We build wet benches for cleaning and stripping wafers and small parts. For the next bench we need a heated quartz tank with a liner, hung in the deck, about 60 a year.

1. The bath is sulphuric acid, peroxide, nitric acid or pure water at 30 to 180 °C, with a density up to 1.84. It may touch no metal or rubber, nor may anything that runs back into it from the rim.
2. The mouth is at least 220 mm clear. The cold charge is at least 9 litres and 200 mm deep. It swells by 8 % and must then stay 20 mm below the rim. A loaded carrier weighs 2 kg.
3. It heats from 20 to 180 °C within 45 minutes, on 208 V circuits of at most 16 A each.
4. The bench has the controller, with three type J inputs, and the level alarm. Overheating must open the contactor's coil loop without the controller's help.
5. The tank slides sideways into a carrier plate with a 320 mm slot, which a keeper then closes. Eight M4 screws come from below on a 329 mm circle, the nearest 7.5° to the right of the port line, seen facing the port. A pin on that line, at 164.5 mm radius, needs a 5 mm hole; round it the keeper has a pocket 25 mm wide and 8 mm deep.
6. Leads leave by an ISO-K 63 port, its face 193 mm from the tank's axis and its centre 213 mm below the plate's top. They reach 500 mm beyond it; the power leads stand a 50 N pull.
7. Nitrogen enters by the port. A fault flow of 200 l/min may raise 10 mbar at most. Leaked acid must run out.
8. Limits: 380 mm across at the deck, 330 mm high, 16 kg empty, 75 °C outside.
9. Earth bond at most 0.1 ohm; insulation at least 20 megohm at 500 V.
10. The liner is exchanged with hand tools.
11. This is a premium product: purity and uptime come before price.
12. We have sheet-metal, machining, welding, plastics and electrical shops, and suppliers of castings, mouldings, glassware, heaters and finishing.

---

**What the bath asks for**

I set the cold charge at 10.2 litres, which swells to 11. As acid it weighs 10.2 × 1.84 = 18.8 kg, or 184 N. With the carrier (20 N), the quartz (19 N) and what is bonded to it (about 5 N), the liner puts some 230 N on its seat. That is my load case for everything under the quartz. The whole tank then hangs about 350 N on the carrier plate.

Heating the acid takes roughly 18.8 kg × 1.45 kJ/kgK × 160 K = 4.4 MJ. Over 45 minutes that is 1.6 kW on average, before losses. But the heat has to cross quartz, so the power falls off as the bath gets hot, and I need much more at the start.

**Where the heat goes in**

Immersion heaters in quartz sheaths are the first alternative. A sheath 25 mm thick and 200 mm deep has 157 cm² of surface, so 3,900 W would mean 25 W/cm². Several sheaths would bring that down, but they stand in the mouth where the carrier goes. The outside of the liner has far more area and leaves the mouth free, so I bond silicone foil heaters there.

One circuit would draw 3,900 / 208 = 18.8 A, over the 16 A allowed. Two zones solve that: 2,900 W round the wall (13.9 A) and 1,000 W under the bottom (4.8 A). The wall band is about 770 × 150 mm with a small tab, so it works at 2.5 W/cm². At that flux 3 mm of quartz drops about 25,000 × 0.003 / 1.5 = 50 K. I estimate nearly 80 K more for silicone, adhesive and liquid film. With the foil held near 215 °C, the wall gives full power up to a bath of about 85 °C and then tapers. I expect 35 minutes to 180 °C, still to be tested.

**Fitting it through a 320 slot**

The jacket is 316 mm across, 2 mm clear of the slot on each side. Inside its 2 mm wall comes 15 mm of glass felt, to a radius of 141 mm. The liner is 250 mm across and its heater reaches 126.5 mm, which leaves 14.5 mm of air. A cut-out switch 8 mm tall stands in that gap with 6.5 mm to spare. A 270 mm liner would leave only 4.5 mm, and the switch would not fit. With a 3 mm wall the mouth is 244 mm clear.

In height I stack a 3 mm floor, 10 mm rubber pads, a 10 mm board, the 1.5 mm heater, 283.5 mm of liner and a 5 mm lip: 313 mm. The cold charge stands 227 mm deep, 24 mm over the heated band and 12 mm over its tab. Hot, it leaves 41 mm to the rim. A 2 kg quartz carrier displaces 0.9 litres and takes 19 mm of that. So a collar on the flange lifts the lip by 15 mm; without it only 7 mm would be left, 13 mm too little. The collar goes upward, so port, heaters and leads keep their places. The rim stands 36 mm above the carrier plate, for which the brief sets no limit.

**Holding quartz in steel**

Steel grows some thirty times as much as quartz, so only soft or fibrous things touch the liner. Four FKM pads carry a ceramic fibre board as wide as the liner's flat bottom, 138 mm. The board spreads the load and shields the pads from the heater. A silicone ring round the neck has 1.5 mm of play on each side in the flange's bore.

A clamp ring with a gasket would hold the lip firmly, but it puts metal and screws above the quartz, where splashes run back. Instead the lip is the highest thing on the tank, and a 3 mm bed of fluoroelastomer sealant cures under it. The bed takes up the height scatter of pads, board and glass. If the jacket warms by 45 K, its 305 mm grow 0.2 mm, which the bed can follow.

Pads and lip share the load, and I want either to bear it alone. On the lip, 230 N round the wall is 0.30 N/mm at a lever of 21 mm. If the 3 mm wall takes all of that moment, it sees 6 × 6.2 / 9 = 4 MPa, against the 7 MPa I allow. The ring's own stiffness lowers it. On the board I estimate 3 MPa.

The lip is 304 mm across and reaches 4 mm beyond the sealant. From the foot of the collar the flange falls outward, so drips run away from the bath. The screw holes are blind from below and leave that slope whole. A lug under the flange takes the bench's pin.

**Sensing a dry wall**

The middle one of three type J thermocouples sits on bare quartz between the heaters and reads the bath. The other two sit at the heaters' upper edges, which run dry first, and the controller must use them as limits at 210 °C. A bimetal switch on each heater opens at 225 °C. Both are in series in the coil loop, so either one, or a broken wire, stops the heat.

The power leads are tied to a small rod bridge inside the wall, with slack behind it. Earth has its own welded stud, 104 mm up.

**Making 60 a year**

No tooling pays at this number. The wall is laser cut flat with its port hole, rolled and seam-welded at the back. The floor and lug are laser cut. The flange is turned, collar and all, from a blank cut by water jet from 35 mm plate, then drilled and tapped. The port flange is turned from hollow bar, and the port tube is sawn from stock pipe with a milled saddle. The lead bridge is bent from rod. All of it is 304, passivated after welding. The liner is formed on a glass lathe from tube, which asks for an even wall and large radii. Its lip is cut from plate, fused on and annealed with it. Board, pads, ring and insulation are cut from sheet, each of one thickness.

I buy the heaters, thermocouples, switches, rim sealant, stud, nuts, spring washer, terminals, plugs, ties and markers.

Assembly starts with the welded can: port, stud, bridge, flange, lug, then floor. The earth lead, felt, floor mat, pads and board follow. On the bench the liner gets its ring, heaters and sensors. The ring, 275 mm across, is the widest of these, so the dressed liner passes the 278 mm bore while its leads are drawn out through the port. Then the leads are tied to the bridge, the sealant is gunned in, and label, plugs and terminals go on.

**Checking against the needs**

- Bath contact: met; only quartz is wetted, and the lip stands above all steel and sealant.
- Mouth, charge, depth: met, at 244 mm, 10.2 litres and 227 mm, where 220, 9 and 200 are asked. The cold charge must not fall below about 9.6 litres, or the tab runs dry.
- Freeboard: met at the drawn size, at 41 mm for the bare charge and 41 - 19 = 22 mm with a 2 kg quartz carrier in it, against 20. Quartz 2 % under size would leave 11 mm over 10.2 litres, so the bath must be filled to 227 mm instead, which leaves 21 mm.
- 180 °C in 45 minutes: to be tested. Circuits: met, 13.9 A nominal and 15.3 A with a heater 10 % over its rating.
- Independent cut-out: provided; its trip is to be tested.
- Carrier, screws, pin and port: met; 316 mm enters the 320 mm slot, the lug's 18 x 6 mm the 25 x 8 mm pocket, and screws, pin hole and port sit at the brief's 329, 164.5, 193 and 213 mm.
- Lead reach: met, about 550 mm for the shortest, against 500. The 50 N pull: to be tested on the ties.
- Fault flow: met. Four 8 mm holes pass 200 l/min at 17 m/s, about 4 mbar with the jet's contraction, or 7 if the gas leaves at 200 °C, of the 10 allowed. Leaks leave by the same holes, 20 mm below the heater.
- Size: met, 344 mm across and 313 mm high, under 380 and 330. Mass: met, 11.2 kg of steel, 1.9 kg of quartz and under 2 kg of the rest, about 15 kg against 16.
- Outside temperature: missed round the port, to be tested elsewhere. I expect 65 °C on the lined wall, but more round the port, where the felt is notched, and at the flange. Bare steel between a heater at some 200 °C and a 20 °C room settles near halfway, at 110 °C less what it conducts away. So the felt is cut square to the port's sides and foot, and opens wider only beside and over it, for stud, bridge and leads. One plain notch round them all would bare 84 cm² of steel; this leaves 57 cm². There and on the port itself I still expect a miss. A cover that leaves leads and ties within reach has to be worked out, and the model doesn't have it. Both places must be measured with the bath at 180 °C. The flange, and the floor with its mere 6 mm of sponge, still have to be worked out, and insulated further if over 75 °C.
- Earth bond and insulation: to be tested on every tank.
- Liner exchange: to be tested. The sealant is cut with a wire and the two ties through the port, then the liner lifts out; but the ties sit some 17 and 26 mm beyond the edge of the port's bore, an awkward reach for cutting and tying. If a trial fails, the bridge must move nearer the port. Sealant and ties are renewed each time.
- Price: not costed.
- Uptime: not shown; the life of heaters and bonds at 215 °C has to be tested.

Some weak spots stay open. The tank must not run on a controller without the two heater limits. A low level alone trips no switch, so the bench's alarm has to catch it. The buyer has yet to confirm both. Fumes reach the sealant's outer edge, and how long it stands them must be tested before release. Near 180 °C only about 1,000 W still pass the quartz, so the last degrees come slowly.

design.py (build123d, millimetres) builds the pieces and their assembly, and ends with product, the parts list, where each made piece names the folder of its shop programs. Its other words: joins: how the copies of a body hold; order: each copy with the way it comes from, and how far; part_of: the larger machine; in_place: wound, tied or threaded where it sits; carries: the load of its use; yearly: how many are made in a year; spec: the ratings, loads, sizes and flows of such a product; harnesses: wires and cables with their ends, holds and runs, cut to length; fills: oil, gas, sand, potting or vacuum in a vessel, not drawn.

FILE: design.py
"""Heated quartz tank: a quartz liner with two bonded heaters, in a welded stainless jacket."""
from math import atan2, cos, degrees, pi, radians, sin

from build123d import *


# Jacket
JACKET_D, JACKET_H = 316, 277
WALL, FLOOR_T, SEAM_GAP, SLIP = 2, 3, 0.2, 0.4
JACKET_R = JACKET_D / 2
JACKET_ARC = 360 - degrees(SEAM_GAP / JACKET_R)
FLOOR_D = JACKET_D - 2 * WALL - SLIP
DRAINS, DRAIN_D, DRAIN_CIRCLE = 4, 8, 270
FLANGE_D, FLANGE_T, EDGE = 344, 11, 0.5
FLANGE_BORE, BORE_LEAD_IN, SPIGOT_H, LAND_D, CROWN = 278, 1.5, 5, 296, 2
COLLAR_H = 15  # lifts the lip, so that the hot bath keeps its freeboard with a carrier in it
LAND_Z = JACKET_H + FLANGE_T + CROWN + COLLAR_H
MOUNTS, MOUNT_CIRCLE, MOUNT_START, MOUNT_D = 8, 329, 7.5, 4
MOUNT_THREAD, TAP_DRILL, DRILL_DEPTH = 6.5, 3.3, 8.5  # M4, blind
LUG_W, LUG_T, LUG_HOLE = 18, 6, 5
LUG_REACH, LUG_HOLE_Y = (FLANGE_D - JACKET_D) / 2 - EDGE, JACKET_R - MOUNT_CIRCLE / 2
LABEL_W, LABEL_H, LABEL_T, LABEL_ANGLE, LABEL_Z = 54, 54, 0.25, 29, 35.5
STUD_D, STUD_L, STUD_FOOT = 4, 12, 1
NUT_H, WASHER_T, TERMINAL_T = 3.2, 0.5, 0.8
TERMINAL_H = STUD_FOOT + NUT_H
BRIDGE_ROD, BRIDGE_ARC, BRIDGE_H, BRIDGE_BEND, BRIDGE_TIES, BUNDLE_H = 3, 10, 8, 4.5, 12, 12.5

# Side port, ISO-K 63
PORT_Z, PORT_FACE = 64, 193
PORT_D, PORT_T, PORT_BORE = 95, 12, 70
SEAL_FACE_D, STEP, PORT_LEAD_IN = 84, 1, 0.5  # the ISO-K 63 centring ring's O-ring lies on this raised face
CLAW_IN, CLAW_OUT, CLAW_DEPTH = 80, 90, 2
TUBE_D, TUBE_WALL, SOCKET_D, SOCKET_DEPTH, PORT_HOLE = 76.1, 2.9, 76.6, 4, 76.8
TUBE_END = PORT_FACE - PORT_T + SOCKET_DEPTH

# Liner and its seat. Pads and lip share the 230 N of a full liner; either alone stresses the quartz by under 4 MPa
QUARTZ_D, QUARTZ_T, KNUCKLE = 250, 3, 56
LIP_D, LIP_T, SEAL_T = 304, 5, 3  # the lip's edge stands out over the collar
RING_T, RING_PLAY, RING_DROP = 6, 3, 3
PADS, PAD_D, PAD_T, PAD_CIRCLE = 4, 36, 10, 92
BOARD_T = 10
HEATER_T = 1.5  # with its bond line
QUARTZ_R = QUARTZ_D / 2
HEATER_R = QUARTZ_R + HEATER_T
FLAT_R = QUARTZ_R - KNUCKLE
QUARTZ_Z = FLOOR_T + PAD_T + BOARD_T + HEATER_T
LIP_Z = LAND_Z + SEAL_T
QUARTZ_H = LIP_Z - QUARTZ_Z

# Heaters, sensors and insulation; angles run from the port toward +x
BAND_Z, DISH_TOP = QUARTZ_Z + KNUCKLE, 57
SLIT_W, SLIT_ANGLE = 1.5, -9
BAND_H, BAND_ARC, SLITS = 150, 353, 12  # the band's ends stay apart on quartz 2% under size
TAB_H, TAB_ARC, TAB_ANGLE = 12, 24, 15
WRAP_T, WRAP_Z, WRAP_H, WRAP_ARC, NOTCH_TOP = 15, 12, 256, 359, 116
NOTCHES = [(25, -14.5, 14.5), (60, 0, 32), (92, -20, 0)]  # foot, first and last angle: port, tie bridge with leads, earth stud
MAT_D, MAT_T, MAT_PLAY = 250, 6, 1
PATCH_W, PATCH_L, PATCH_T, LEAD_PITCH = 12, 16, 4, 7
SWITCH_D, SWITCH_H = 16, 8
TAB_Z = BAND_Z + BAND_H + TAB_H - SWITCH_D / 2

# Leads, coiled round the port; angles run anticlockwise from +x, and count on from lap to lap
COIL_AT, COIL_R, LAY = Vector(-11, -162, 77), 58, 3.2
COIL_START, LAP_FROM, LAP_TO, ABREAST = 134, 428, 474, 3
PORT_WAY = [(4, -172, 67), (3, -192, 84), (0, -200, 105)]
LEAD_D, TAG_W, TAG_T, TAG_CURL, FOLDED_TAG_AT = 3, 10, 0.1, 25, Vector(0, -168.5, 3.5)
TIE_W, TIE_T, TIE_HEAD, LAYERS = 2.5, 1, 4.5, 4
PLUG_L, PLUG_W, PLUG_T, PLUG_SCREWS, PLUG_SCREW_D, PLUG_SCREW_H = 19, 16, 8, (5, 14), 4, 1.5
GRIPS, GRIP_X, GRIP_PITCH, GRIP_D = 3, 8, 2.5, 1.4
BLADE_L, BLADE_T, BLADE_PITCH, PLUS_W, MINUS_W = 12, 0.8, 7.9, 2.4, 3.2  # ASTM E1684 miniature plug
SLEEVE_L, RED_D, BLUE_D, TONGUE_L, TONGUE_W, TONGUE_HOLE = 11, 4.4, 5, 10, 7, 4.3


def on_wall(angle, z, radius=HEATER_R):
    """A place on the wall heater, or further out: x down, z outward."""
    return Rotation(0, 0, angle) * Plane((0, -radius, z), x_dir=(0, 0, -1), z_dir=(0, -1, 0)).location


def in_jacket(angle, z, turn):
    """A place on the inside of the jacket: z inward, x turned so far from downward."""
    return on_wall(angle, z, JACKET_R - WALL) * Rotation(180, 0, turn)


def on_dish(angle, below):
    """A place on the base heater, so many degrees round the knuckle: x down, z outward."""
    return on_wall(angle, BAND_Z) * Location((0, 0, FLAT_R - HEATER_R), (0, below, 0)) * Pos(0, 0, HEATER_R - FLAT_R)


def on_quartz(angle):
    """A place on the bare strip between the heaters: x toward the port, z outward."""
    return on_dish(angle, 12) * Location((0, 0, -HEATER_T), (0, 0, -90))


def facing(point, heading, roll=0):
    """A place in front of the jacket: x along the heading, z forward."""
    return Location(point, (90, 0, heading)) * Rotation(roll, 0, 0)


def coil(angle, slot, layer):
    """A point of the coil: slots count outward, layers forward."""
    radius = COIL_R + LAY * slot
    return COIL_AT + Vector(radius * cos(radians(angle)), -LAY * layer, radius * sin(radians(angle)))


def laps(slot):
    """Angles and slots of a lead that steps outward over its neighbours once a lap."""
    return [(0, slot)] + [(angle + 360 * lap, slot + ABREAST * (lap + rise))
                          for lap in (0, 1) for angle, rise in ((LAP_FROM, 0), (LAP_TO, 1))]


def tie_at(angle, slot, head_inside=False):
    return facing(coil(angle, slot, (LAYERS - 1) / 2), angle + 180 * head_inside)


STUD, BRIDGE = in_jacket(-13, 104, -75), in_jacket(19, 95, 90)
WALL_PATCH, DISH_PATCH = on_wall(40, 140), on_dish(40, 36)
WALL_SWITCH = on_wall(TAB_ANGLE + TAB_ARC / 6, TAB_Z)
DISH_SWITCH = on_dish(3, 62) * Rotation(0, 0, 90)
# The top and bottom sensors limit the two heaters, each at its upper edge, which runs dry first;
# the middle one reads the bath through the bare quartz between them
SENSORS = [on_wall(TAB_ANGLE - TAB_ARC / 6, TAB_Z), on_quartz(52), on_dish(-54, 32) * Rotation(0, 0, 90)]
DISH_DAB = on_dish(-30, 60) * Location((0, 0, PATCH_T / 2), (0, 0, 45))
PLUGS = [facing((37, -167, 138), 126, 30), facing((68, -165, 43), 39, 80), facing((38, -168, 15), 39, 80)]
RED_FORKS = [facing((-90, -168, 72), 270, 60), facing((-90, -159, 72), 270, 60),
             facing((-61, -173, 138), 212, 40), facing((-60, -173, 132), 220, 80)]
BLUE_FORKS = [facing((-35, -165, 152), 207, 90), facing((-47, -177, 6.5), 344, 90)]
EARTH_RING = facing((-12, -162, BLUE_D / 2), 0, 90)
TIES = [tie_at(175, 2.5), tie_at(180, 2.5), tie_at(209, 2.5, True), tie_at(234, 2.5, True), tie_at(256, 2.5)]
SHORT_TIES = [tie_at(28, 1.5), tie_at(64, 1.5), tie_at(335, 1.5)]
PAIR_KNOTS = [(0, 1.5), (134, 1.5), (174, 0), (236, 0), (332, 2), (430, 2), (458, 4), (490, 3), (526, 5), (612, 5), (644, 3), (790, 3), (820, 5.7), (850, 5.7)]

# Each lead: slack length from a heater to the tie bridge, free length, way inside the jacket, x in the port's mouth,
# way over the rim, place in the coil, where it leaves the coil
LEADS = {
    "Earth": dict(cut=706, inside=[(-7.5, -154.5, 95.5), (-5, -172, 92), (-7, -193.5, 94), (-12.5, -195.5, 110)], over=[(-13, -183, 116), (-23.5, -165.5, 121.5)],
                  knots=laps(1), layer=0, until=574, tail=[coil(234, 4.2, 0), coil(256, 4.9, 0)]),
    "Base L1": dict(slack=81, cut=688, inside=[(24, -143.5, 79.5), (12.5, -151, 59.5)], x=-7, over=[(-17, -184, 120.5), (-27, -165, 126.5)],
                    knots=laps(2), layer=0, until=502, tail=[coil(166, 6.5, 0.3)]),
    "Wall L1": dict(slack=64, cut=971, inside=[(22, -143, 81.5), (10, -149.5, 59)], x=-10, over=[(-19, -191.5, 118.5), (-33, -170.5, 125.5)],
                    knots=laps(0), layer=1, until=798),
    "Base L2": dict(slack=86, cut=662, inside=[(22, -141, 84), (6.5, -148.5, 61)], x=-13, over=[(-22, -187, 117), (-29, -166.5, 125.5)],
                    knots=laps(1), layer=1, until=498, tail=[coil(156, 4.2, -1)]),
    "Wall L2": dict(slack=70, cut=765, inside=[(22, -146.5, 77.5), (14.5, -152.5, 62)], x=-4, over=[(-15.5, -178, 123), (-28.5, -164, 131)],
                    knots=laps(2), layer=1, until=570, tail=[coil(227, 6.5, 2.2)]),
    "Top sensor": dict(cut=921, inside=[(19, -131, 84), (3, -147, 60)], x=-16.5, over=[(-24, -192, 116.5), (-32.5, -175, 125)],
                       knots=laps(0), layer=2, until=750),
    "Middle sensor": dict(cut=867, inside=[(33.5, -126, 66), (20.5, -149, 60)], x=-0.5, over=[(-12.5, -179.5, 125), (-30.5, -168, 132)],
                          knots=laps(1), layer=2, until=666),
    "Safety loop": dict(cut=1023, inside=[(21.5, -143, 46)], x=7, over=[(-11, -176.5, 127), (-27.5, -167, 135.5)],
                        knots=PAIR_KNOTS, layer=3, until=818),
    "Bottom sensor": dict(cut=966, inside=[(-20, -76, 19), (5, -80, 18.5), (26, -112, 17), (26, -143, 44)], x=11, over=[(-3.5, -181, 124.5), (-28, -164, 137)],
                          knots=laps(2), layer=2, until=626, tail=[FOLDED_TAG_AT + Vector(x, 0, 0) for x in (-4, 4)]),
}


def ring(outer, inner, thickness):
    with BuildPart() as part:
        with BuildSketch():
            Circle(outer / 2)
            if inner:
                Circle(inner / 2, mode=Mode.SUBTRACT)
        extrude(amount=thickness)
    return part.part


def band(radius, thickness, height, arc, middle):
    """A strip rolled about z: its inside radius, and the arc and its middle in degrees from +x."""
    with BuildPart() as part:
        with BuildSketch(Plane.XZ.rotated((0, 0, middle - arc / 2))):
            with Locations((radius, 0)):
                Rectangle(thickness, height, align=Align.MIN)
        revolve(axis=Axis.Z, revolution_arc=arc)
    return part.part


def mount_places():
    return PolarLocations(MOUNT_CIRCLE / 2, MOUNTS, MOUNT_START)


def drain_places():
    return PolarLocations(DRAIN_CIRCLE / 2, DRAINS, 45)


def pad_places():
    return PolarLocations(PAD_CIRCLE / 2, PADS, 45)


def make_jacket_wall():
    with BuildPart() as part:
        add(band(JACKET_R - WALL, WALL, JACKET_H, JACKET_ARC, -90))  # seam at the back, welded and dressed flush
        with BuildSketch(Plane.XZ):
            with Locations((0, PORT_Z)):
                Circle(PORT_HOLE / 2)
        extrude(amount=JACKET_D, mode=Mode.SUBTRACT)
    return part.part


def make_top_flange():
    """Its top falls outward from the collar under the lip, so that drips run off. The bench's screws go in from below."""
    with BuildPart() as part:
        with BuildSketch(Plane.XZ):
            Polygon((FLANGE_BORE / 2, -SPIGOT_H), (FLOOR_D / 2, -SPIGOT_H), (FLOOR_D / 2, 0), (FLANGE_D / 2, 0), (FLANGE_D / 2, FLANGE_T),
                    (LAND_D / 2, FLANGE_T + CROWN), (LAND_D / 2, LAND_Z - JACKET_H), (FLANGE_BORE / 2, LAND_Z - JACKET_H), align=None)
            chamfer(vertices().group_by(Axis.X)[0].sort_by(Axis.Y)[-1], BORE_LEAD_IN)
            chamfer(vertices().group_by(Axis.X)[-1] + vertices().group_by(Axis.Y)[0], EDGE)
        revolve(axis=Axis.Z)
        for diameter, depth in ((MOUNT_D, MOUNT_THREAD), (TAP_DRILL, DRILL_DEPTH)):
            with BuildSketch(), mount_places():
                Circle(diameter / 2)
            extrude(amount=depth, mode=Mode.SUBTRACT)
    return part.part


def make_lug():
    """Its origin is on the jacket's skin; its hole takes the bench's locating pin"""
    with BuildPart() as part:
        with BuildSketch():
            SlotOverall(2 * LUG_REACH, LUG_W, rotation=90)
            with Locations((0, JACKET_R)):
                Circle(JACKET_R, mode=Mode.SUBTRACT)
            with Locations((0, LUG_HOLE_Y)):
                Circle(LUG_HOLE / 2, mode=Mode.SUBTRACT)
        extrude(amount=LUG_T)
    return part.part


def make_port_flange():
    """ISO-K 63 weld flange, its seal face at z = 0."""
    with BuildPart() as part:
        with BuildSketch(Plane.XZ):
            Polygon((PORT_BORE / 2, 0), (PORT_BORE / 2, SOCKET_DEPTH - PORT_T), (SOCKET_D / 2, SOCKET_DEPTH - PORT_T), (SOCKET_D / 2, -PORT_T),
                    (PORT_D / 2, -PORT_T), (PORT_D / 2, -STEP), (SEAL_FACE_D / 2 + STEP, -STEP), (SEAL_FACE_D / 2, 0), align=None)
            with Locations((CLAW_IN / 2, -PORT_T)):
                Rectangle((CLAW_OUT - CLAW_IN) / 2, CLAW_DEPTH, align=Align.MIN, mode=Mode.SUBTRACT)
            chamfer(vertices().group_by(Axis.X)[-1], EDGE)
            chamfer(vertices().group_by(Axis.X)[0].sort_by(Axis.Y)[-1], PORT_LEAD_IN)
        revolve(axis=Axis.Z)
    return part.part


def make_port_tube():
    """Set through the wall, flush inside, so that the leads meet its tumbled end and no cut edge."""
    with BuildPart() as part:
        add(ring(TUBE_D, TUBE_D - 2 * TUBE_WALL, TUBE_END))
        with Locations((0, 0, TUBE_END)):
            Cylinder(JACKET_R - WALL, PORT_D, rotation=(90, 0, 0), mode=Mode.SUBTRACT)
    return part.part


def make_liner():
    with BuildPart() as part:
        with BuildSketch(Plane.XZ):
            with Locations((0, QUARTZ_H)):
                RectangleRounded(QUARTZ_D, 2 * QUARTZ_H, KNUCKLE)
            offset(amount=-QUARTZ_T, mode=Mode.SUBTRACT)
            Rectangle(QUARTZ_D, QUARTZ_H, align=Align.MIN, mode=Mode.INTERSECT)
        revolve(axis=Axis.Z)
    return part.part


def make_liner_lip():
    """Fused onto the liner. It covers the seal and stands over all steel: what runs back into the bath has met only quartz."""
    with BuildPart() as part:
        add(ring(LIP_D, QUARTZ_D - 2 * QUARTZ_T, LIP_T))
        bore, rim = edges().filter_by(GeomType.CIRCLE).group_by(SortBy.RADIUS)
        chamfer([*rim, bore.sort_by(Axis.Z)[-1]], EDGE)
    return part.part


def make_rim_seal():
    """Cures in the gap that the pads leave under the lip, whatever that comes to"""
    return ring(LAND_D, FLANGE_BORE + 2 * BORE_LEAD_IN, SEAL_T)


def make_jacket_floor():
    """The holes drain a leak well under the base heater, and vent the nitrogen that the bench feeds through the port"""
    with BuildPart() as part:
        add(ring(FLOOR_D, 0, FLOOR_T))
        with drain_places():
            Hole(DRAIN_D / 2)
    return part.part


def make_tie_bridge():
    """A staple on the inside of the wall, to which the heaters' leads are tied"""
    inside, half = JACKET_R - WALL, radians(BRIDGE_ARC / 2)
    corners = [(side * (inside - height) * sin(half), inside - (inside - height) * cos(half))
               for side, height in ((-1, 0), (-1, BRIDGE_H), (1, BRIDGE_H), (1, 0))]
    with BuildPart() as part:
        with BuildLine(Plane.XZ) as path:
            FilletPolyline(*corners, radius=BRIDGE_BEND)
        with BuildSketch(Plane(path.line ^ 0)):
            Circle(BRIDGE_ROD / 2)
        sweep()
    return part.part


def make_centring_ring():
    """Tight on the liner's neck and easy in the flange's bore"""
    return ring(FLANGE_BORE - RING_PLAY, QUARTZ_D, RING_T)


def make_pad():
    return ring(PAD_D, 0, PAD_T)


def make_base_board():
    """Spreads the pads' push over the flat bottom and keeps the heater's heat from them"""
    return ring(2 * FLAT_R, 0, BOARD_T)


def make_floor_insulation():
    with BuildPart() as part:
        add(ring(MAT_D, 0, MAT_T))
        with pad_places():
            Hole((PAD_D + MAT_PLAY) / 2)
    return part.part


def make_wall_insulation():
    """Lines the jacket, clear of the heaters and of a wet floor; notched for port, stud and tie bridge"""
    inside = JACKET_R - WALL - WRAP_T
    with BuildPart() as part:
        add(band(inside, WRAP_T, WRAP_H, WRAP_ARC, -90))
        for foot, first, last in NOTCHES:
            with Locations((0, 0, foot - WRAP_Z)):
                add(band(inside, WRAP_T, NOTCH_TOP - foot, last - first, (first + last) / 2 - 90), mode=Mode.SUBTRACT)
    return part.part


def make_rating_label():
    return band(JACKET_R, LABEL_T, LABEL_H, degrees(LABEL_W / JACKET_R), -90)


def make_wall_heater():
    """A heated tab over its edge carries the switch and the top sensor: a falling level bares them before the band"""
    with BuildPart() as part:
        with Locations((0, 0, BAND_Z)):
            add(band(QUARTZ_R, HEATER_T, BAND_H, BAND_ARC, 90))
            add(band(QUARTZ_R, HEATER_T, BAND_H + TAB_H, TAB_ARC, TAB_ANGLE - 90))
        with Locations(WALL_PATCH * Pos(0, 0, (PATCH_T - HEATER_T / 2) / 2)):  # covers the leads' joints
            Box(PATCH_L, PATCH_W, PATCH_T + HEATER_T / 2)
    return part.part


def make_base_heater():
    """A disc with wedge gores, cured on a form of the liner's bottom, on which the gores close to slits."""
    with BuildPart() as part:
        with BuildSketch(Plane.XZ):
            with Locations((0, BAND_Z)):
                SlotCenterToCenter(2 * FLAT_R, 2 * (KNUCKLE + HEATER_T))
                SlotCenterToCenter(2 * FLAT_R, 2 * KNUCKLE, mode=Mode.SUBTRACT)
            Rectangle(HEATER_R, DISH_TOP, align=Align.MIN, mode=Mode.INTERSECT)
        revolve(axis=Axis.Z)
        with PolarLocations(FLAT_R, SLITS, SLIT_ANGLE):
            Box(KNUCKLE, SLIT_W, BAND_Z, align=(Align.MIN, Align.CENTER, Align.MIN), mode=Mode.SUBTRACT)
        with Locations(DISH_PATCH * Pos(0, 0, (PATCH_T - HEATER_T / 2) / 2)):  # covers the leads' joints
            Box(PATCH_W, PATCH_L, PATCH_T + HEATER_T / 2)
        with Locations(DISH_SWITCH):
            Cylinder(SWITCH_D / 2, HEATER_T)
    return part.part


def make_thermocouple():
    with BuildPart() as part:
        with BuildSketch():
            RectangleRounded(PATCH_L, PATCH_W, 2)
        extrude(amount=PATCH_T)
    return part.part


def make_safety_switch():
    with BuildPart() as part:
        add(ring(SWITCH_D, 0, SWITCH_H))
        fillet(edges().sort_by(Axis.Z)[-1], 1)
    return part.part


def make_earth_stud():
    with BuildPart() as part:
        add(ring(5.5, 0, STUD_FOOT))
        add(ring(STUD_D, 0, STUD_L))
    return part.part


def make_nut():
    with BuildPart() as part:
        with BuildSketch():
            RegularPolygon(3.5, 6, major_radius=False)
            Circle(STUD_D / 2, mode=Mode.SUBTRACT)
        extrude(amount=NUT_H)
    return part.part


def make_plug():
    """The cable enters at the origin; the blades point along x."""
    with BuildPart() as part:
        with BuildSketch():
            Rectangle(PLUG_L, PLUG_W, align=(Align.MIN, Align.CENTER))
            chamfer(vertices().group_by(Axis.X)[0], 3.5)
            outline = fillet(vertices(), 1)
        extrude(amount=PLUG_T / 2, both=True)
        with BuildSketch(Plane.XY.offset(1)):  # the cover's seam
            add(outline)
            offset(amount=-0.3, mode=Mode.SUBTRACT)
        extrude(amount=0.3, mode=Mode.SUBTRACT)
        with Locations(*[(x, 0, PLUG_T / 2) for x in PLUG_SCREWS]):
            Hole(PLUG_SCREW_D / 2, PLUG_SCREW_H)
        with Locations((GRIP_X, 0)), GridLocations(GRIP_PITCH, PLUG_W, GRIPS, 2):  # finger grips
            Hole(GRIP_D / 2)
    return part.part


def make_plug_screw():  # the head alone
    with BuildPart() as part:
        Cylinder(PLUG_SCREW_D / 2, PLUG_SCREW_H, align=(Align.CENTER, Align.CENTER, Align.MAX))
        Box(0.6, PLUG_SCREW_D, 1.2, mode=Mode.SUBTRACT)
    return part.part


def make_blade(width):
    with BuildPart() as part:
        Box(BLADE_L, width, BLADE_T, align=(Align.MIN, Align.CENTER, Align.CENTER))
        fillet(edges().filter_by(Axis.Z).group_by(Axis.X)[-1], 1)
    return part.part


def make_sleeve(diameter):
    """A crimp terminal's insulated barrel; the lead enters at the origin."""
    with BuildPart() as part:
        with BuildSketch():
            Polygon((0, 0), (SLEEVE_L, 0), (SLEEVE_L, 0.4 * diameter), (0.6 * SLEEVE_L, 0.4 * diameter),
                    (0.45 * SLEEVE_L, diameter / 2), (0, diameter / 2), align=None)
        revolve(axis=Axis.X)
    return part.part


def make_tongue(fork):
    with BuildPart() as part:
        with BuildSketch():
            with Locations((SLEEVE_L, 0)):
                Rectangle(TONGUE_L / 2, 3, align=(Align.MIN, Align.CENTER))
            with Locations((SLEEVE_L + TONGUE_L - TONGUE_W / 2, 0)):
                if fork:
                    RectangleRounded(TONGUE_W, TONGUE_W, 1)
                    Rectangle(TONGUE_W, TONGUE_HOLE, align=(Align.MIN, Align.CENTER), mode=Mode.SUBTRACT)
                else:
                    Circle(TONGUE_W / 2)
                Circle(TONGUE_HOLE / 2, mode=Mode.SUBTRACT)
        extrude(amount=TERMINAL_T / 2, both=True)
    return part.part


def make_tie(slots):
    """Drawn tight round so many leads abreast, its tail cut off."""
    wide, deep = slots * LAY, LAYERS * LAY
    with BuildPart() as part:
        with BuildSketch(Plane.XZ):
            RectangleRounded(wide + 2 * TIE_T, deep + 2 * TIE_T, LAY / 2 + TIE_T)
            RectangleRounded(wide, deep, LAY / 2, mode=Mode.SUBTRACT)
        extrude(amount=TIE_W / 2, both=True)
        with BuildSketch(Plane.XY.offset(deep / 2)):
            with Locations((wide / 2 - TIE_T, 0)):
                RectangleRounded(TIE_HEAD, TIE_HEAD, 1)
        extrude(amount=TIE_HEAD - TIE_T)
    return part.part


def tag_eye():
    with BuildSketch(Plane.XZ) as eye:
        Circle(LEAD_D / 2 + TAG_T)
        Circle(LEAD_D / 2, mode=Mode.SUBTRACT)
    return eye.sketch


def make_tag(length, skew=0, side=0):
    """A flag marker folded round a lead that runs along y; the flag lies to one side where it passes other leads."""
    with BuildPart() as part:
        with BuildSketch(Plane.XY.offset(side * (LEAD_D / 2 + TAG_T))):
            Rectangle(2 * length, TAG_W, rotation=skew)
            split(bisect_by=Plane.YZ.offset(TAG_T if side else LEAD_D / 2))
        extrude(amount=TAG_T, both=True)
        extrude(tag_eye(), TAG_W / 2, both=True)
    return part.part


def make_folded_tag():
    """The lowest marker: the floor turns its flag forward, and it curls up before the port."""
    floor = FOLDED_TAG_AT.Z - TAG_T
    with BuildPart() as part:
        with BuildSketch(Plane.XZ):
            with BuildLine():
                down = JernArc((LEAD_D / 2, 0), (1, 0), floor - LEAD_D / 2, 90)
                JernArc(down @ 1, down % 1, TAG_CURL, 85)
                offset(amount=TAG_T)
            make_face()
            Circle(LEAD_D / 2, mode=Mode.SUBTRACT)
        extrude(amount=TAG_W / 2, both=True)
        extrude(tag_eye(), TAG_W / 2, both=True)
    return part.part


def heading(place):
    return place.x_axis.direction


def curve(points, first, last):
    """Points 4 apart on a smooth line through the given ones, without its ends."""
    line = Spline(*points, tangents=(first.normalized(), last.normalized()), tangent_scalars=(1, 1))
    steps = round(line.length / 4)
    return [line @ (i / steps) for i in range(1, steps)]


def on_coil(lead, angle):
    knots, layer = LEADS[lead]["knots"], LEADS[lead]["layer"]
    for (a0, s0), (a1, s1) in zip(knots, knots[1:]):
        if a0 <= angle < a1:
            return coil(angle, s0 + (s1 - s0) * (1 - cos(pi * (angle - a0) / (a1 - a0))) / 2, layer)


def tag_on(lead, angle, tilt):
    """The flag points outward at a tilt of 0, forward at 90, inward at 180."""
    along = on_coil(lead, angle + 1) - on_coil(lead, angle - 1)
    return facing(on_coil(lead, angle), degrees(atan2(along.Z, along.X)) - 90) * Rotation(0, -tilt, 0)


def route(lead, start, end):
    """From the unit out of the port, up over its rim, round the coil, and on to the plug or terminal."""
    way = LEADS[lead]
    mouth = [Vector(point) + Vector(way["x"], 0, 0) for point in PORT_WAY if "x" in way]
    turns = [on_coil(lead, angle) for angle in range(COIL_START, way["until"] + 1, 4)]
    return [*curve([start.position, *way["inside"], *mouth, *way["over"], turns[0]], heading(start), turns[1] - turns[0]), *turns,
            *curve([turns[-1], *way.get("tail", []), end.position], turns[-1] - turns[-2], heading(end))]


def leaves(copy, place, by="lead"):
    return {"on": copy, "by": by, "at": place.position, "out": heading(place)}


def enters(copy, place, by):
    return {"drawn": copy, "by": by, "at": place.position, "out": -heading(place), "row": place.z_axis.direction, "fitted_in_place": True}


def run(*via, cover=None):
    return {"via": list(via), "dressed": True, **({"cover": cover} if cover else {})}  # the cable ties keep the coil's shape


def heater_leads():
    """Slack from the heaters to the bridge, where two PEEK ties take any pull from outside."""
    before, first, second, after = (BRIDGE * Pos(n * BRIDGE_TIES / 2, 0, BUNDLE_H) for n in (-2, -1, 1, 2))
    ends, runs, wires = {}, [["first", BRIDGE_TIES, "second"]], []
    for zone, exits, crimp, forks, size, colour, amps in (("Wall", WALL_EXITS, "Blue", BLUE_FORKS, "AWG14", "brown", 14),
                                                          ("Base", DISH_EXITS, "Red", RED_FORKS, "AWG18", "white", 5)):
        for n, start, end in zip((1, 2), exits, forks):
            lead, mat, fork = f"{zone} L{n}", f"{zone} mat {n}", f"{zone} fork {n}"
            ends |= {mat: leaves(f"{zone} heater-1", start), fork: enters(f"{crimp} sleeve-{n}", end, "fork")}
            slack = curve([start.position, before.position], heading(start), heading(first))
            runs += [run(mat, LEADS[lead]["slack"], *slack, before.position, "first", cover=f"{colour} sleeve"),
                     run("second", LEADS[lead]["cut"], after.position, *route(lead, after, end), fork, cover=f"{colour} sleeve")]
            wires.append([lead, f"{mat}.1", f"{fork}.1", f"{size} PTFE 600 V {colour}", amps])
    return {"name": "Heaters", "after": "@liner", "ends": ends, "runs": runs, "wires": wires,
            "holds": {name: {"tie": "Tie bridge-1", "at": place.position, "along": heading(place)} for name, place in (("first", first), ("second", second))}}


def bonded(copy, place):
    """A dab of RTV silicone that takes the pull off a sensor or switch."""
    return {"by": "glue", "on": copy, "at": place.position, "along": heading(place)}


def sensor_lead(name, n, seat, length, dab=None):
    start, end = SENSORS[n - 1] * Pos(PATCH_L / 2, 0, PATCH_T / 2), PLUGS[n - 1]
    dab = dab or start * Pos(length, 0)
    return {"name": name, "after": "@liner",
            "ends": {"junction": leaves(f"Thermocouple-{n}", start), "plug": enters(f"Plug-{n}", end, "screw")},
            "holds": {"dab": bonded(seat, dab)},
            "runs": [run("junction", length, "dab", LEADS[name]["cut"], *route(name, dab, end), "plug")],
            "cables": [{"kind": "2x0.2 PTFE thermocouple cable brown", "d": LEAD_D, "from": "junction", "to": "plug",
                        "cores": [[f"TC{n}+", "1", "1", "white", 0], [f"TC{n}-", "2", "2", "red", 0]]}]}


def earth_lead():
    """Green-yellow from end to end; it runs behind the other leads"""
    stud = STUD * Pos(0, 0, TERMINAL_H)
    way = route("Earth", stud * Pos(SLEEVE_L, 0, LEAD_D / 2), EARTH_RING)
    return {"name": "Earth", "after": "Nut-1",
            "ends": {"stud": {**leaves("Earth stud-1", stud, "ring M4"), "row": stud.z_axis.direction},
                     "ring": enters("Ring sleeve-1", EARTH_RING, "ring M4")},
            "runs": [run("stud", LEADS["Earth"]["cut"], *way, "ring")],
            "wires": [["PE", "stud.1", "ring.1", "AWG14 PTFE 600 V green-yellow", 0]]}


def safety_loop():
    """Both switches in series, on one twisted pair."""
    top = WALL_SWITCH * Pos(SWITCH_D / 2, 0, SWITCH_H / 2)
    base = DISH_SWITCH * Pos(SWITCH_D / 2, 0, (HEATER_T + SWITCH_H) / 2)
    branch, parting = Location((23, -112, 28), (0, 0, -90)), facing(coil(108, 5.7, 3), 198)
    dab = top * Pos(100, 0)
    down = curve([dab.position, (44, -127, 70), (43, -103, 28), (32, -97, 22), branch.position], heading(dab), heading(branch))
    way = route("Safety loop", branch, parting)
    return {"name": "Safety loop", "after": "@liner",
            "ends": {"top": leaves("Safety switch-1", top), "base": leaves("Safety switch-2", base),
                     "in": enters("Red sleeve-3", RED_FORKS[2], "fork"), "out": enters("Red sleeve-4", RED_FORKS[3], "fork")},
            "holds": {"dab": bonded("Wall heater-1", dab),
                      "branch": {"at": branch.position, "along": heading(branch)}, "parting": {"at": parting.position, "along": heading(parting)}},
            "runs": [run("top", 100, "dab", 142, *down, "branch", cover="sleeve"),
                     run("base", 20, *curve([base.position, branch.position], heading(base), heading(branch)), "branch"),
                     run("branch", LEADS["Safety loop"]["cut"], *way, "parting", cover="twisted"),
                     run("parting", 29, coil(121, 6, 3), "in"), run("parting", 31, coil(121, 5.2, 3), "out")],
            "wires": [[net, a, b, "AWG20 PTFE white", 0.5] for net, a, b in
                      (("SAFE1", "in.1", "base.1"), ("SAFE2", "base.2", "top.1"), ("SAFE3", "top.2", "out.1"))]}


if __name__ == "__main__":
    pad, nut, sensor, switch = make_pad(), make_nut(), make_thermocouple(), make_safety_switch()
    plug, plug_screw, plus, minus = make_plug(), make_plug_screw(), make_blade(PLUS_W), make_blade(MINUS_W)
    red, blue, fork = make_sleeve(RED_D), make_sleeve(BLUE_D), make_tongue(fork=True)
    tie, short_tie, tag = make_tie(6), make_tie(4), make_tag(22, skew=13, side=1)
    assembly = Compound(children=[
        Location() * make_jacket_wall(),  # Jacket wall-1
        Location() * make_jacket_floor(),  # Jacket floor-1
        Location((0, 0, JACKET_H)) * make_top_flange(),  # Top flange-1
        Location((0, -JACKET_R, JACKET_H - LUG_T)) * make_lug(),  # Lug-1
        Location((0, -PORT_FACE, PORT_Z), (90, 0, 0)) * make_port_flange(),  # Port flange-1
        Location((0, -TUBE_END, PORT_Z), (-90, 0, 0)) * make_port_tube(),  # Port tube-1
        BRIDGE * make_tie_bridge(),  # Tie bridge-1
        STUD * make_earth_stud(),  # Earth stud-1
        STUD * Pos(0, 0, STUD_FOOT) * nut,  # Nut-1
        STUD * Pos(0, 0, TERMINAL_H + TERMINAL_T) * ring(9, 4.3, WASHER_T),  # Spring washer-1
        STUD * Pos(0, 0, TERMINAL_H + TERMINAL_T + WASHER_T) * nut,  # Nut-2
        Location((0, 0, FLOOR_T)) * make_floor_insulation(),  # Floor insulation-1
        *[Pos(0, 0, FLOOR_T) * place * pad for place in pad_places()],  # Pad
        Location((0, 0, FLOOR_T + PAD_T)) * make_base_board(),  # Base board-1
        Location((0, 0, QUARTZ_Z)) * make_liner(),  # Liner-1
        Location((0, 0, LIP_Z)) * make_liner_lip(),  # Liner lip-1
        Location((0, 0, LAND_Z)) * make_rim_seal(),  # Rim seal-1
        Location((0, 0, LAND_Z - RING_DROP - RING_T)) * make_centring_ring(),  # Centring ring-1
        Location() * make_wall_heater(),  # Wall heater-1
        Location() * make_base_heater(),  # Base heater-1
        Location((0, 0, WRAP_Z)) * make_wall_insulation(),  # Wall insulation-1
        *[place * sensor for place in SENSORS],  # Thermocouple
        WALL_SWITCH * switch,  # Safety switch-1
        DISH_SWITCH * Pos(0, 0, HEATER_T / 2) * switch,  # Safety switch-2
        Location((0, 0, LABEL_Z), (0, 0, LABEL_ANGLE)) * make_rating_label(),  # Rating label-1
        *[place * plug for place in PLUGS],  # Plug
        *[place * Pos(PLUG_L, BLADE_PITCH / 2) * plus for place in PLUGS],  # Plus pin
        *[place * Pos(PLUG_L, -BLADE_PITCH / 2) * minus for place in PLUGS],  # Minus pin
        *[place * Pos(x, 0, PLUG_T / 2) * plug_screw for place in PLUGS for x in PLUG_SCREWS],  # Plug screw
        *[place * red for place in RED_FORKS],  # Red sleeve
        *[place * fork for place in RED_FORKS],  # Red fork
        *[place * blue for place in BLUE_FORKS],  # Blue sleeve
        *[place * fork for place in BLUE_FORKS],  # Blue fork
        EARTH_RING * blue,  # Ring sleeve-1
        EARTH_RING * make_tongue(fork=False),  # Ring tongue-1
        *[place * tie for place in TIES],  # Cable tie
        *[place * short_tie for place in SHORT_TIES],  # Short cable tie
        tie_at(121, 2.5) * make_tie(8),  # Long cable tie-1
        tag_on("Top sensor", 138, 165) * tag,  # Tag-1
        tag_on("Wall L2", 408, 180) * tag,  # Tag-2
        tag_on("Base L1", 200, 0) * tag,  # Tag-3
        tag_on("Middle sensor", 442, 0) * make_tag(55, side=1),  # Long tag-1
        tag_on("Safety loop", 432, 150) * make_tag(47, skew=48),  # Safety tag-1
        facing(FOLDED_TAG_AT, 270) * make_folded_tag(),  # Folded tag-1
    ])


def made(name, material, finish):
    return {name: {"folder": name.lower().replace(" ", "_"), "material": material, "finish": finish}}


def bought(what, material, finish, grams, **more):
    return {"bought": what, "material": material, "finish": finish, "grams": grams, **more}


def copies(name, count):
    return [f"{name}-{n + 1}" for n in range(count)]


def put(names, way=(0, 0, 1), travel=30):
    return {"put": names, "from": way, "travel": travel}


BRUSHED, STEEL, ORANGE, NYLON = "brushed stainless steel", "stainless steel", "#b8400f rubber", "#e8e2cc plastic"
QUARTZ, CLOTH = "#d8d5cc glass", "dark grey fabric"
TC_PLUG, RED_FORK, BLUE_FORK, RING = ("miniature thermocouple plug type J", "crimp fork terminal M4, AWG 22-16",
                                      "crimp fork terminal M4, AWG 16-14", "crimp ring terminal M4, AWG 16-14")
FRONT, BELOW = (0, -1, 0), (0, 0, -1)
WALL_EXITS = [WALL_PATCH * Pos(PATCH_L / 2, side * LEAD_PITCH / 2, PATCH_T / 2) for side in (-1, 1)]
DISH_EXITS = [DISH_PATCH * Location((0, side * LEAD_PITCH / 2, PATCH_T), (0, -140, 0)) for side in (-1, 1)]

product = {
    "name": "Heated quartz tank with liner",
    "yearly": 60,
    # The bench has the breaker, contactor and controller. The tank slides from the side into its forked carrier plate, is screwed
    # to it by the flange, and the deck is laid over it; here it stands as delivered
    "part_of": "wet bench",
    "pieces": {
        **made("Jacket wall", "stainless steel 304", BRUSHED),
        **made("Jacket floor", "stainless steel 304", BRUSHED),
        **made("Top flange", "stainless steel 304", STEEL),
        **made("Lug", "stainless steel 304", STEEL),
        **made("Port flange", "stainless steel 304", STEEL),
        **made("Port tube", "stainless steel 304", STEEL),
        **made("Tie bridge", "stainless steel 304", STEEL),
        **made("Liner", "quartz glass", QUARTZ),
        **made("Liner lip", "quartz glass", QUARTZ),
        **made("Centring ring", "silicone", "black rubber"),
        **made("Pad", "rubber FKM", "black rubber"),
        **made("Base board", "ceramic fibre board", CLOTH),  # faced with coated glass cloth
        **made("Floor insulation", "silicone", "black rubber"),  # closed-cell silicone sponge
        **made("Wall insulation", "felt", CLOTH),  # needled glass-fibre felt for 550 C, faced likewise
        **made("Rating label", "polyester film", "white plastic"),
        "Wall heater": bought("etched-foil silicone heater mat 208 V 2900 W, 770 x 150 and a tab 52 x 12, with leads", "silicone", ORANGE, 280),
        "Base heater": bought("etched-foil silicone heater mat 208 V 1000 W, round 270 with twelve wedge gores 9 wide, preformed, with leads", "silicone", ORANGE, 140),
        "Thermocouple": bought("surface thermocouple type J in a silicone patch, with cable", "silicone", ORANGE, 2),
        "Safety switch": bought("bimetal thermostat cut-out 225 C, normally closed, 250 V 10 A, in a silicone boot, with leads", "silicone", "black rubber", 5),
        "Rim seal": bought("fluoroelastomer sealant from a cartridge, 22 ml", "rubber FKM", "black rubber", 40),
        "Nut": {"bought": "ISO4032 M4", "material": "stainless steel 316", "finish": STEEL},
        "Spring washer": {"bought": "DIN137 M4", "material": "stainless spring steel 301", "finish": STEEL},
        "Earth stud": bought("weld stud ISO 13918 PT M4 x 12", "stainless steel 304", STEEL, 1.3,
                             threads=[{"male": True, "d": STUD_D, "pitch": 0.7, "from": [0, 0, STUD_FOOT], "to": [0, 0, STUD_L]}]),
        "Plug": bought(TC_PLUG, "PA6-GF30", "black plastic", 3),
        "Plus pin": bought(TC_PLUG, "mild steel S235", "steel", 0.2),
        "Minus pin": bought(TC_PLUG, "nickel silver", "steel", 0.3),
        "Plug screw": bought(TC_PLUG, "stainless steel 304", "steel", 0.13),
        "Red sleeve": bought(RED_FORK, "PA6", "#b01e2e plastic", 0.3),
        "Red fork": bought(RED_FORK, "copper", "tin", 0.25),
        "Blue sleeve": bought(BLUE_FORK, "PA6", "#2468c8 plastic", 0.4),
        "Blue fork": bought(BLUE_FORK, "copper", "tin", 0.25),
        "Ring sleeve": bought(RING, "PA6", "#2468c8 plastic", 0.4),
        "Ring tongue": bought(RING, "copper", "tin", 0.25),
        "Cable tie": bought("cable tie 2.5 x 100", "PA6", NYLON, 0.3),
        "Short cable tie": bought("cable tie 2.5 x 80", "PA6", NYLON, 0.2),
        "Long cable tie": bought("cable tie 2.5 x 140", "PA6", NYLON, 0.3),
        "Tag": bought("self-adhesive flag marker 10 x 55", "polyester film", "white plastic", 0.07, flexible=True),  # one size of eye for all leads
        "Long tag": bought("self-adhesive flag marker 10 x 120", "polyester film", "white plastic", 0.16, flexible=True),
        "Safety tag": bought("self-adhesive flag marker 10 x 100", "polyester film", "white plastic", 0.13, flexible=True),
        "Folded tag": bought("self-adhesive flag marker 10 x 95", "polyester film", "white plastic", 0.13, flexible=True),
    },
    "joins": [
        *[[name, "Jacket wall-1", "weld"] for name in ("Jacket floor-1", "Top flange-1", "Port tube-1", "Lug-1", "Tie bridge-1")],  # TIG, argon backed
        ["Lug-1", "Top flange-1", "weld"],
        ["Port flange-1", "Port tube-1", "weld"],  # TIG, from the bore
        ["Earth stud-1", "Jacket wall-1", "weld"],  # stud weld
        ["Liner lip-1", "Liner-1", "weld"],  # fused in the lathe with a fillet, fire-polished, and annealed as one
        *[["Rim seal-1", name, "glue"] for name in ("Top flange-1", "Liner lip-1")],
        *[[name, "Jacket floor-1", "glue"] for name in ("Floor insulation-1", *copies("Pad", PADS))],  # RTV silicone for 260 C, as those below
        *[["Base board-1", name, "glue"] for name in copies("Pad", PADS)],
        ["Wall insulation-1", "Jacket wall-1", "glue"],
        *[[name, "Liner-1", "glue"] for name in ("Wall heater-1", "Base heater-1", "Thermocouple-2", "Centring ring-1")],
        *[[name, "Wall heater-1", "glue"] for name in ("Thermocouple-1", "Safety switch-1")],
        *[[name, "Base heater-1", "glue"] for name in ("Thermocouple-3", "Safety switch-2")],
        ["Rating label-1", "Jacket wall-1", "glue"],  # self-adhesive
    ],
    "order": [
        {"put": ["Jacket wall-1"]},
        {"group": "port", "steps": [{"put": ["Port tube-1"]}, put(["Port flange-1"], FRONT)]},
        put(["@port"], FRONT),
        put(["Earth stud-1"], STUD.z_axis.direction),
        put(["Tie bridge-1"], BRIDGE.z_axis.direction),
        put(["Top flange-1"]),  # welded from inside
        put(["Lug-1"], FRONT),
        put(["Jacket floor-1"], BELOW),
        *[put([name], STUD.z_axis.direction) for name in ("Nut-1", "Spring washer-1", "Nut-2")],
        {"put": ["Wall insulation-1"], "in_place": "opened"},  # goes in rolled up, and is let out against the wall
        put(["Floor insulation-1"], travel=310),
        put(copies("Pad", PADS), travel=310),
        put(["Base board-1"], travel=300),
        {"group": "liner", "steps": [
            {"put": ["Liner-1"]},
            put(["Liner lip-1"]),
            put(["Centring ring-1"], BELOW, 300),
            {"put": ["Wall heater-1"], "in_place": "wound"},  # rolled on in one turn
            put(["Base heater-1"], BELOW, 50),
            put(["Thermocouple-1", "Thermocouple-2", "Safety switch-1"], FRONT),
            put(["Thermocouple-3", "Safety switch-2"], BELOW)]},
        put(["@liner"], travel=300),  # the leads are drawn out through the port as it sinks, tied to the bridge from there, and coiled last
        {"put": ["Rim seal-1"], "in_place": "poured"},  # gunned in under the lip; cut with a wire to change the liner
        put(["Rating label-1"], FRONT, 80),
        *[put([f"Plug-{n}", f"Plus pin-{n}", f"Minus pin-{n}", f"Plug screw-{2 * n - 1}", f"Plug screw-{2 * n}"], (1, 0, 0), 160) for n in (1, 2, 3)],
        *[put([f"{colour} sleeve-{n + 1}", f"{colour} fork-{n + 1}"], FRONT, 50) for colour, count in (("Blue", 2), ("Red", 4)) for n in reversed(range(count))],
        put(["Ring sleeve-1", "Ring tongue-1"], FRONT, 50),
        {"put": [*copies("Tag", 3), "Long tag-1", "Safety tag-1", "Folded tag-1"], "in_place": "wound"},  # folded round a lead and stuck to themselves
        {"put": [*copies("Cable tie", len(TIES)), *copies("Short cable tie", len(SHORT_TIES)), "Long cable tie-1"], "in_place": "tied"},
    ],
    "harnesses": [
        earth_lead(),
        heater_leads(),
        sensor_lead("Top sensor", 1, "Wall heater-1", 100),
        sensor_lead("Middle sensor", 2, "Liner-1", 45, on_quartz(28) * Pos(0, 0, PATCH_T / 2)),
        sensor_lead("Bottom sensor", 3, "Base heater-1", 49, DISH_DAB),
        safety_loop(),
    ],
    "fills": [{"in": "Liner-1", "of": "water", "litres": 11}],
    "carries": [{"on": ["Liner-1"], "newtons": 100}],  # what sulphuric acid and a loaded carrier weigh over water
    "spec": {
        # The watts are for heating up. From a bath of about 85 C the controller tapers each zone to hold its own sensor at 210 C;
        # at 180 C about 1000 W still pass the quartz, against 400 W of loss
        "size": [FLANGE_D, None, LIP_Z + LIP_T], "volts": 208, "watts": 3900, "range_c": [30, 180],
        "hot": {"Wall heater-1": 215, "Base heater-1": 215}, "wetted": ["Liner-1", "Liner lip-1"], "meets": ["H2SO4", "H2O2", "HNO3"],
        "mates": [["Port flange-1", "ISO-K63 flange", [0, -PORT_FACE, PORT_Z], FRONT], ["Top flange-1", f"PCD {MOUNT_CIRCLE}"]],
    },
}
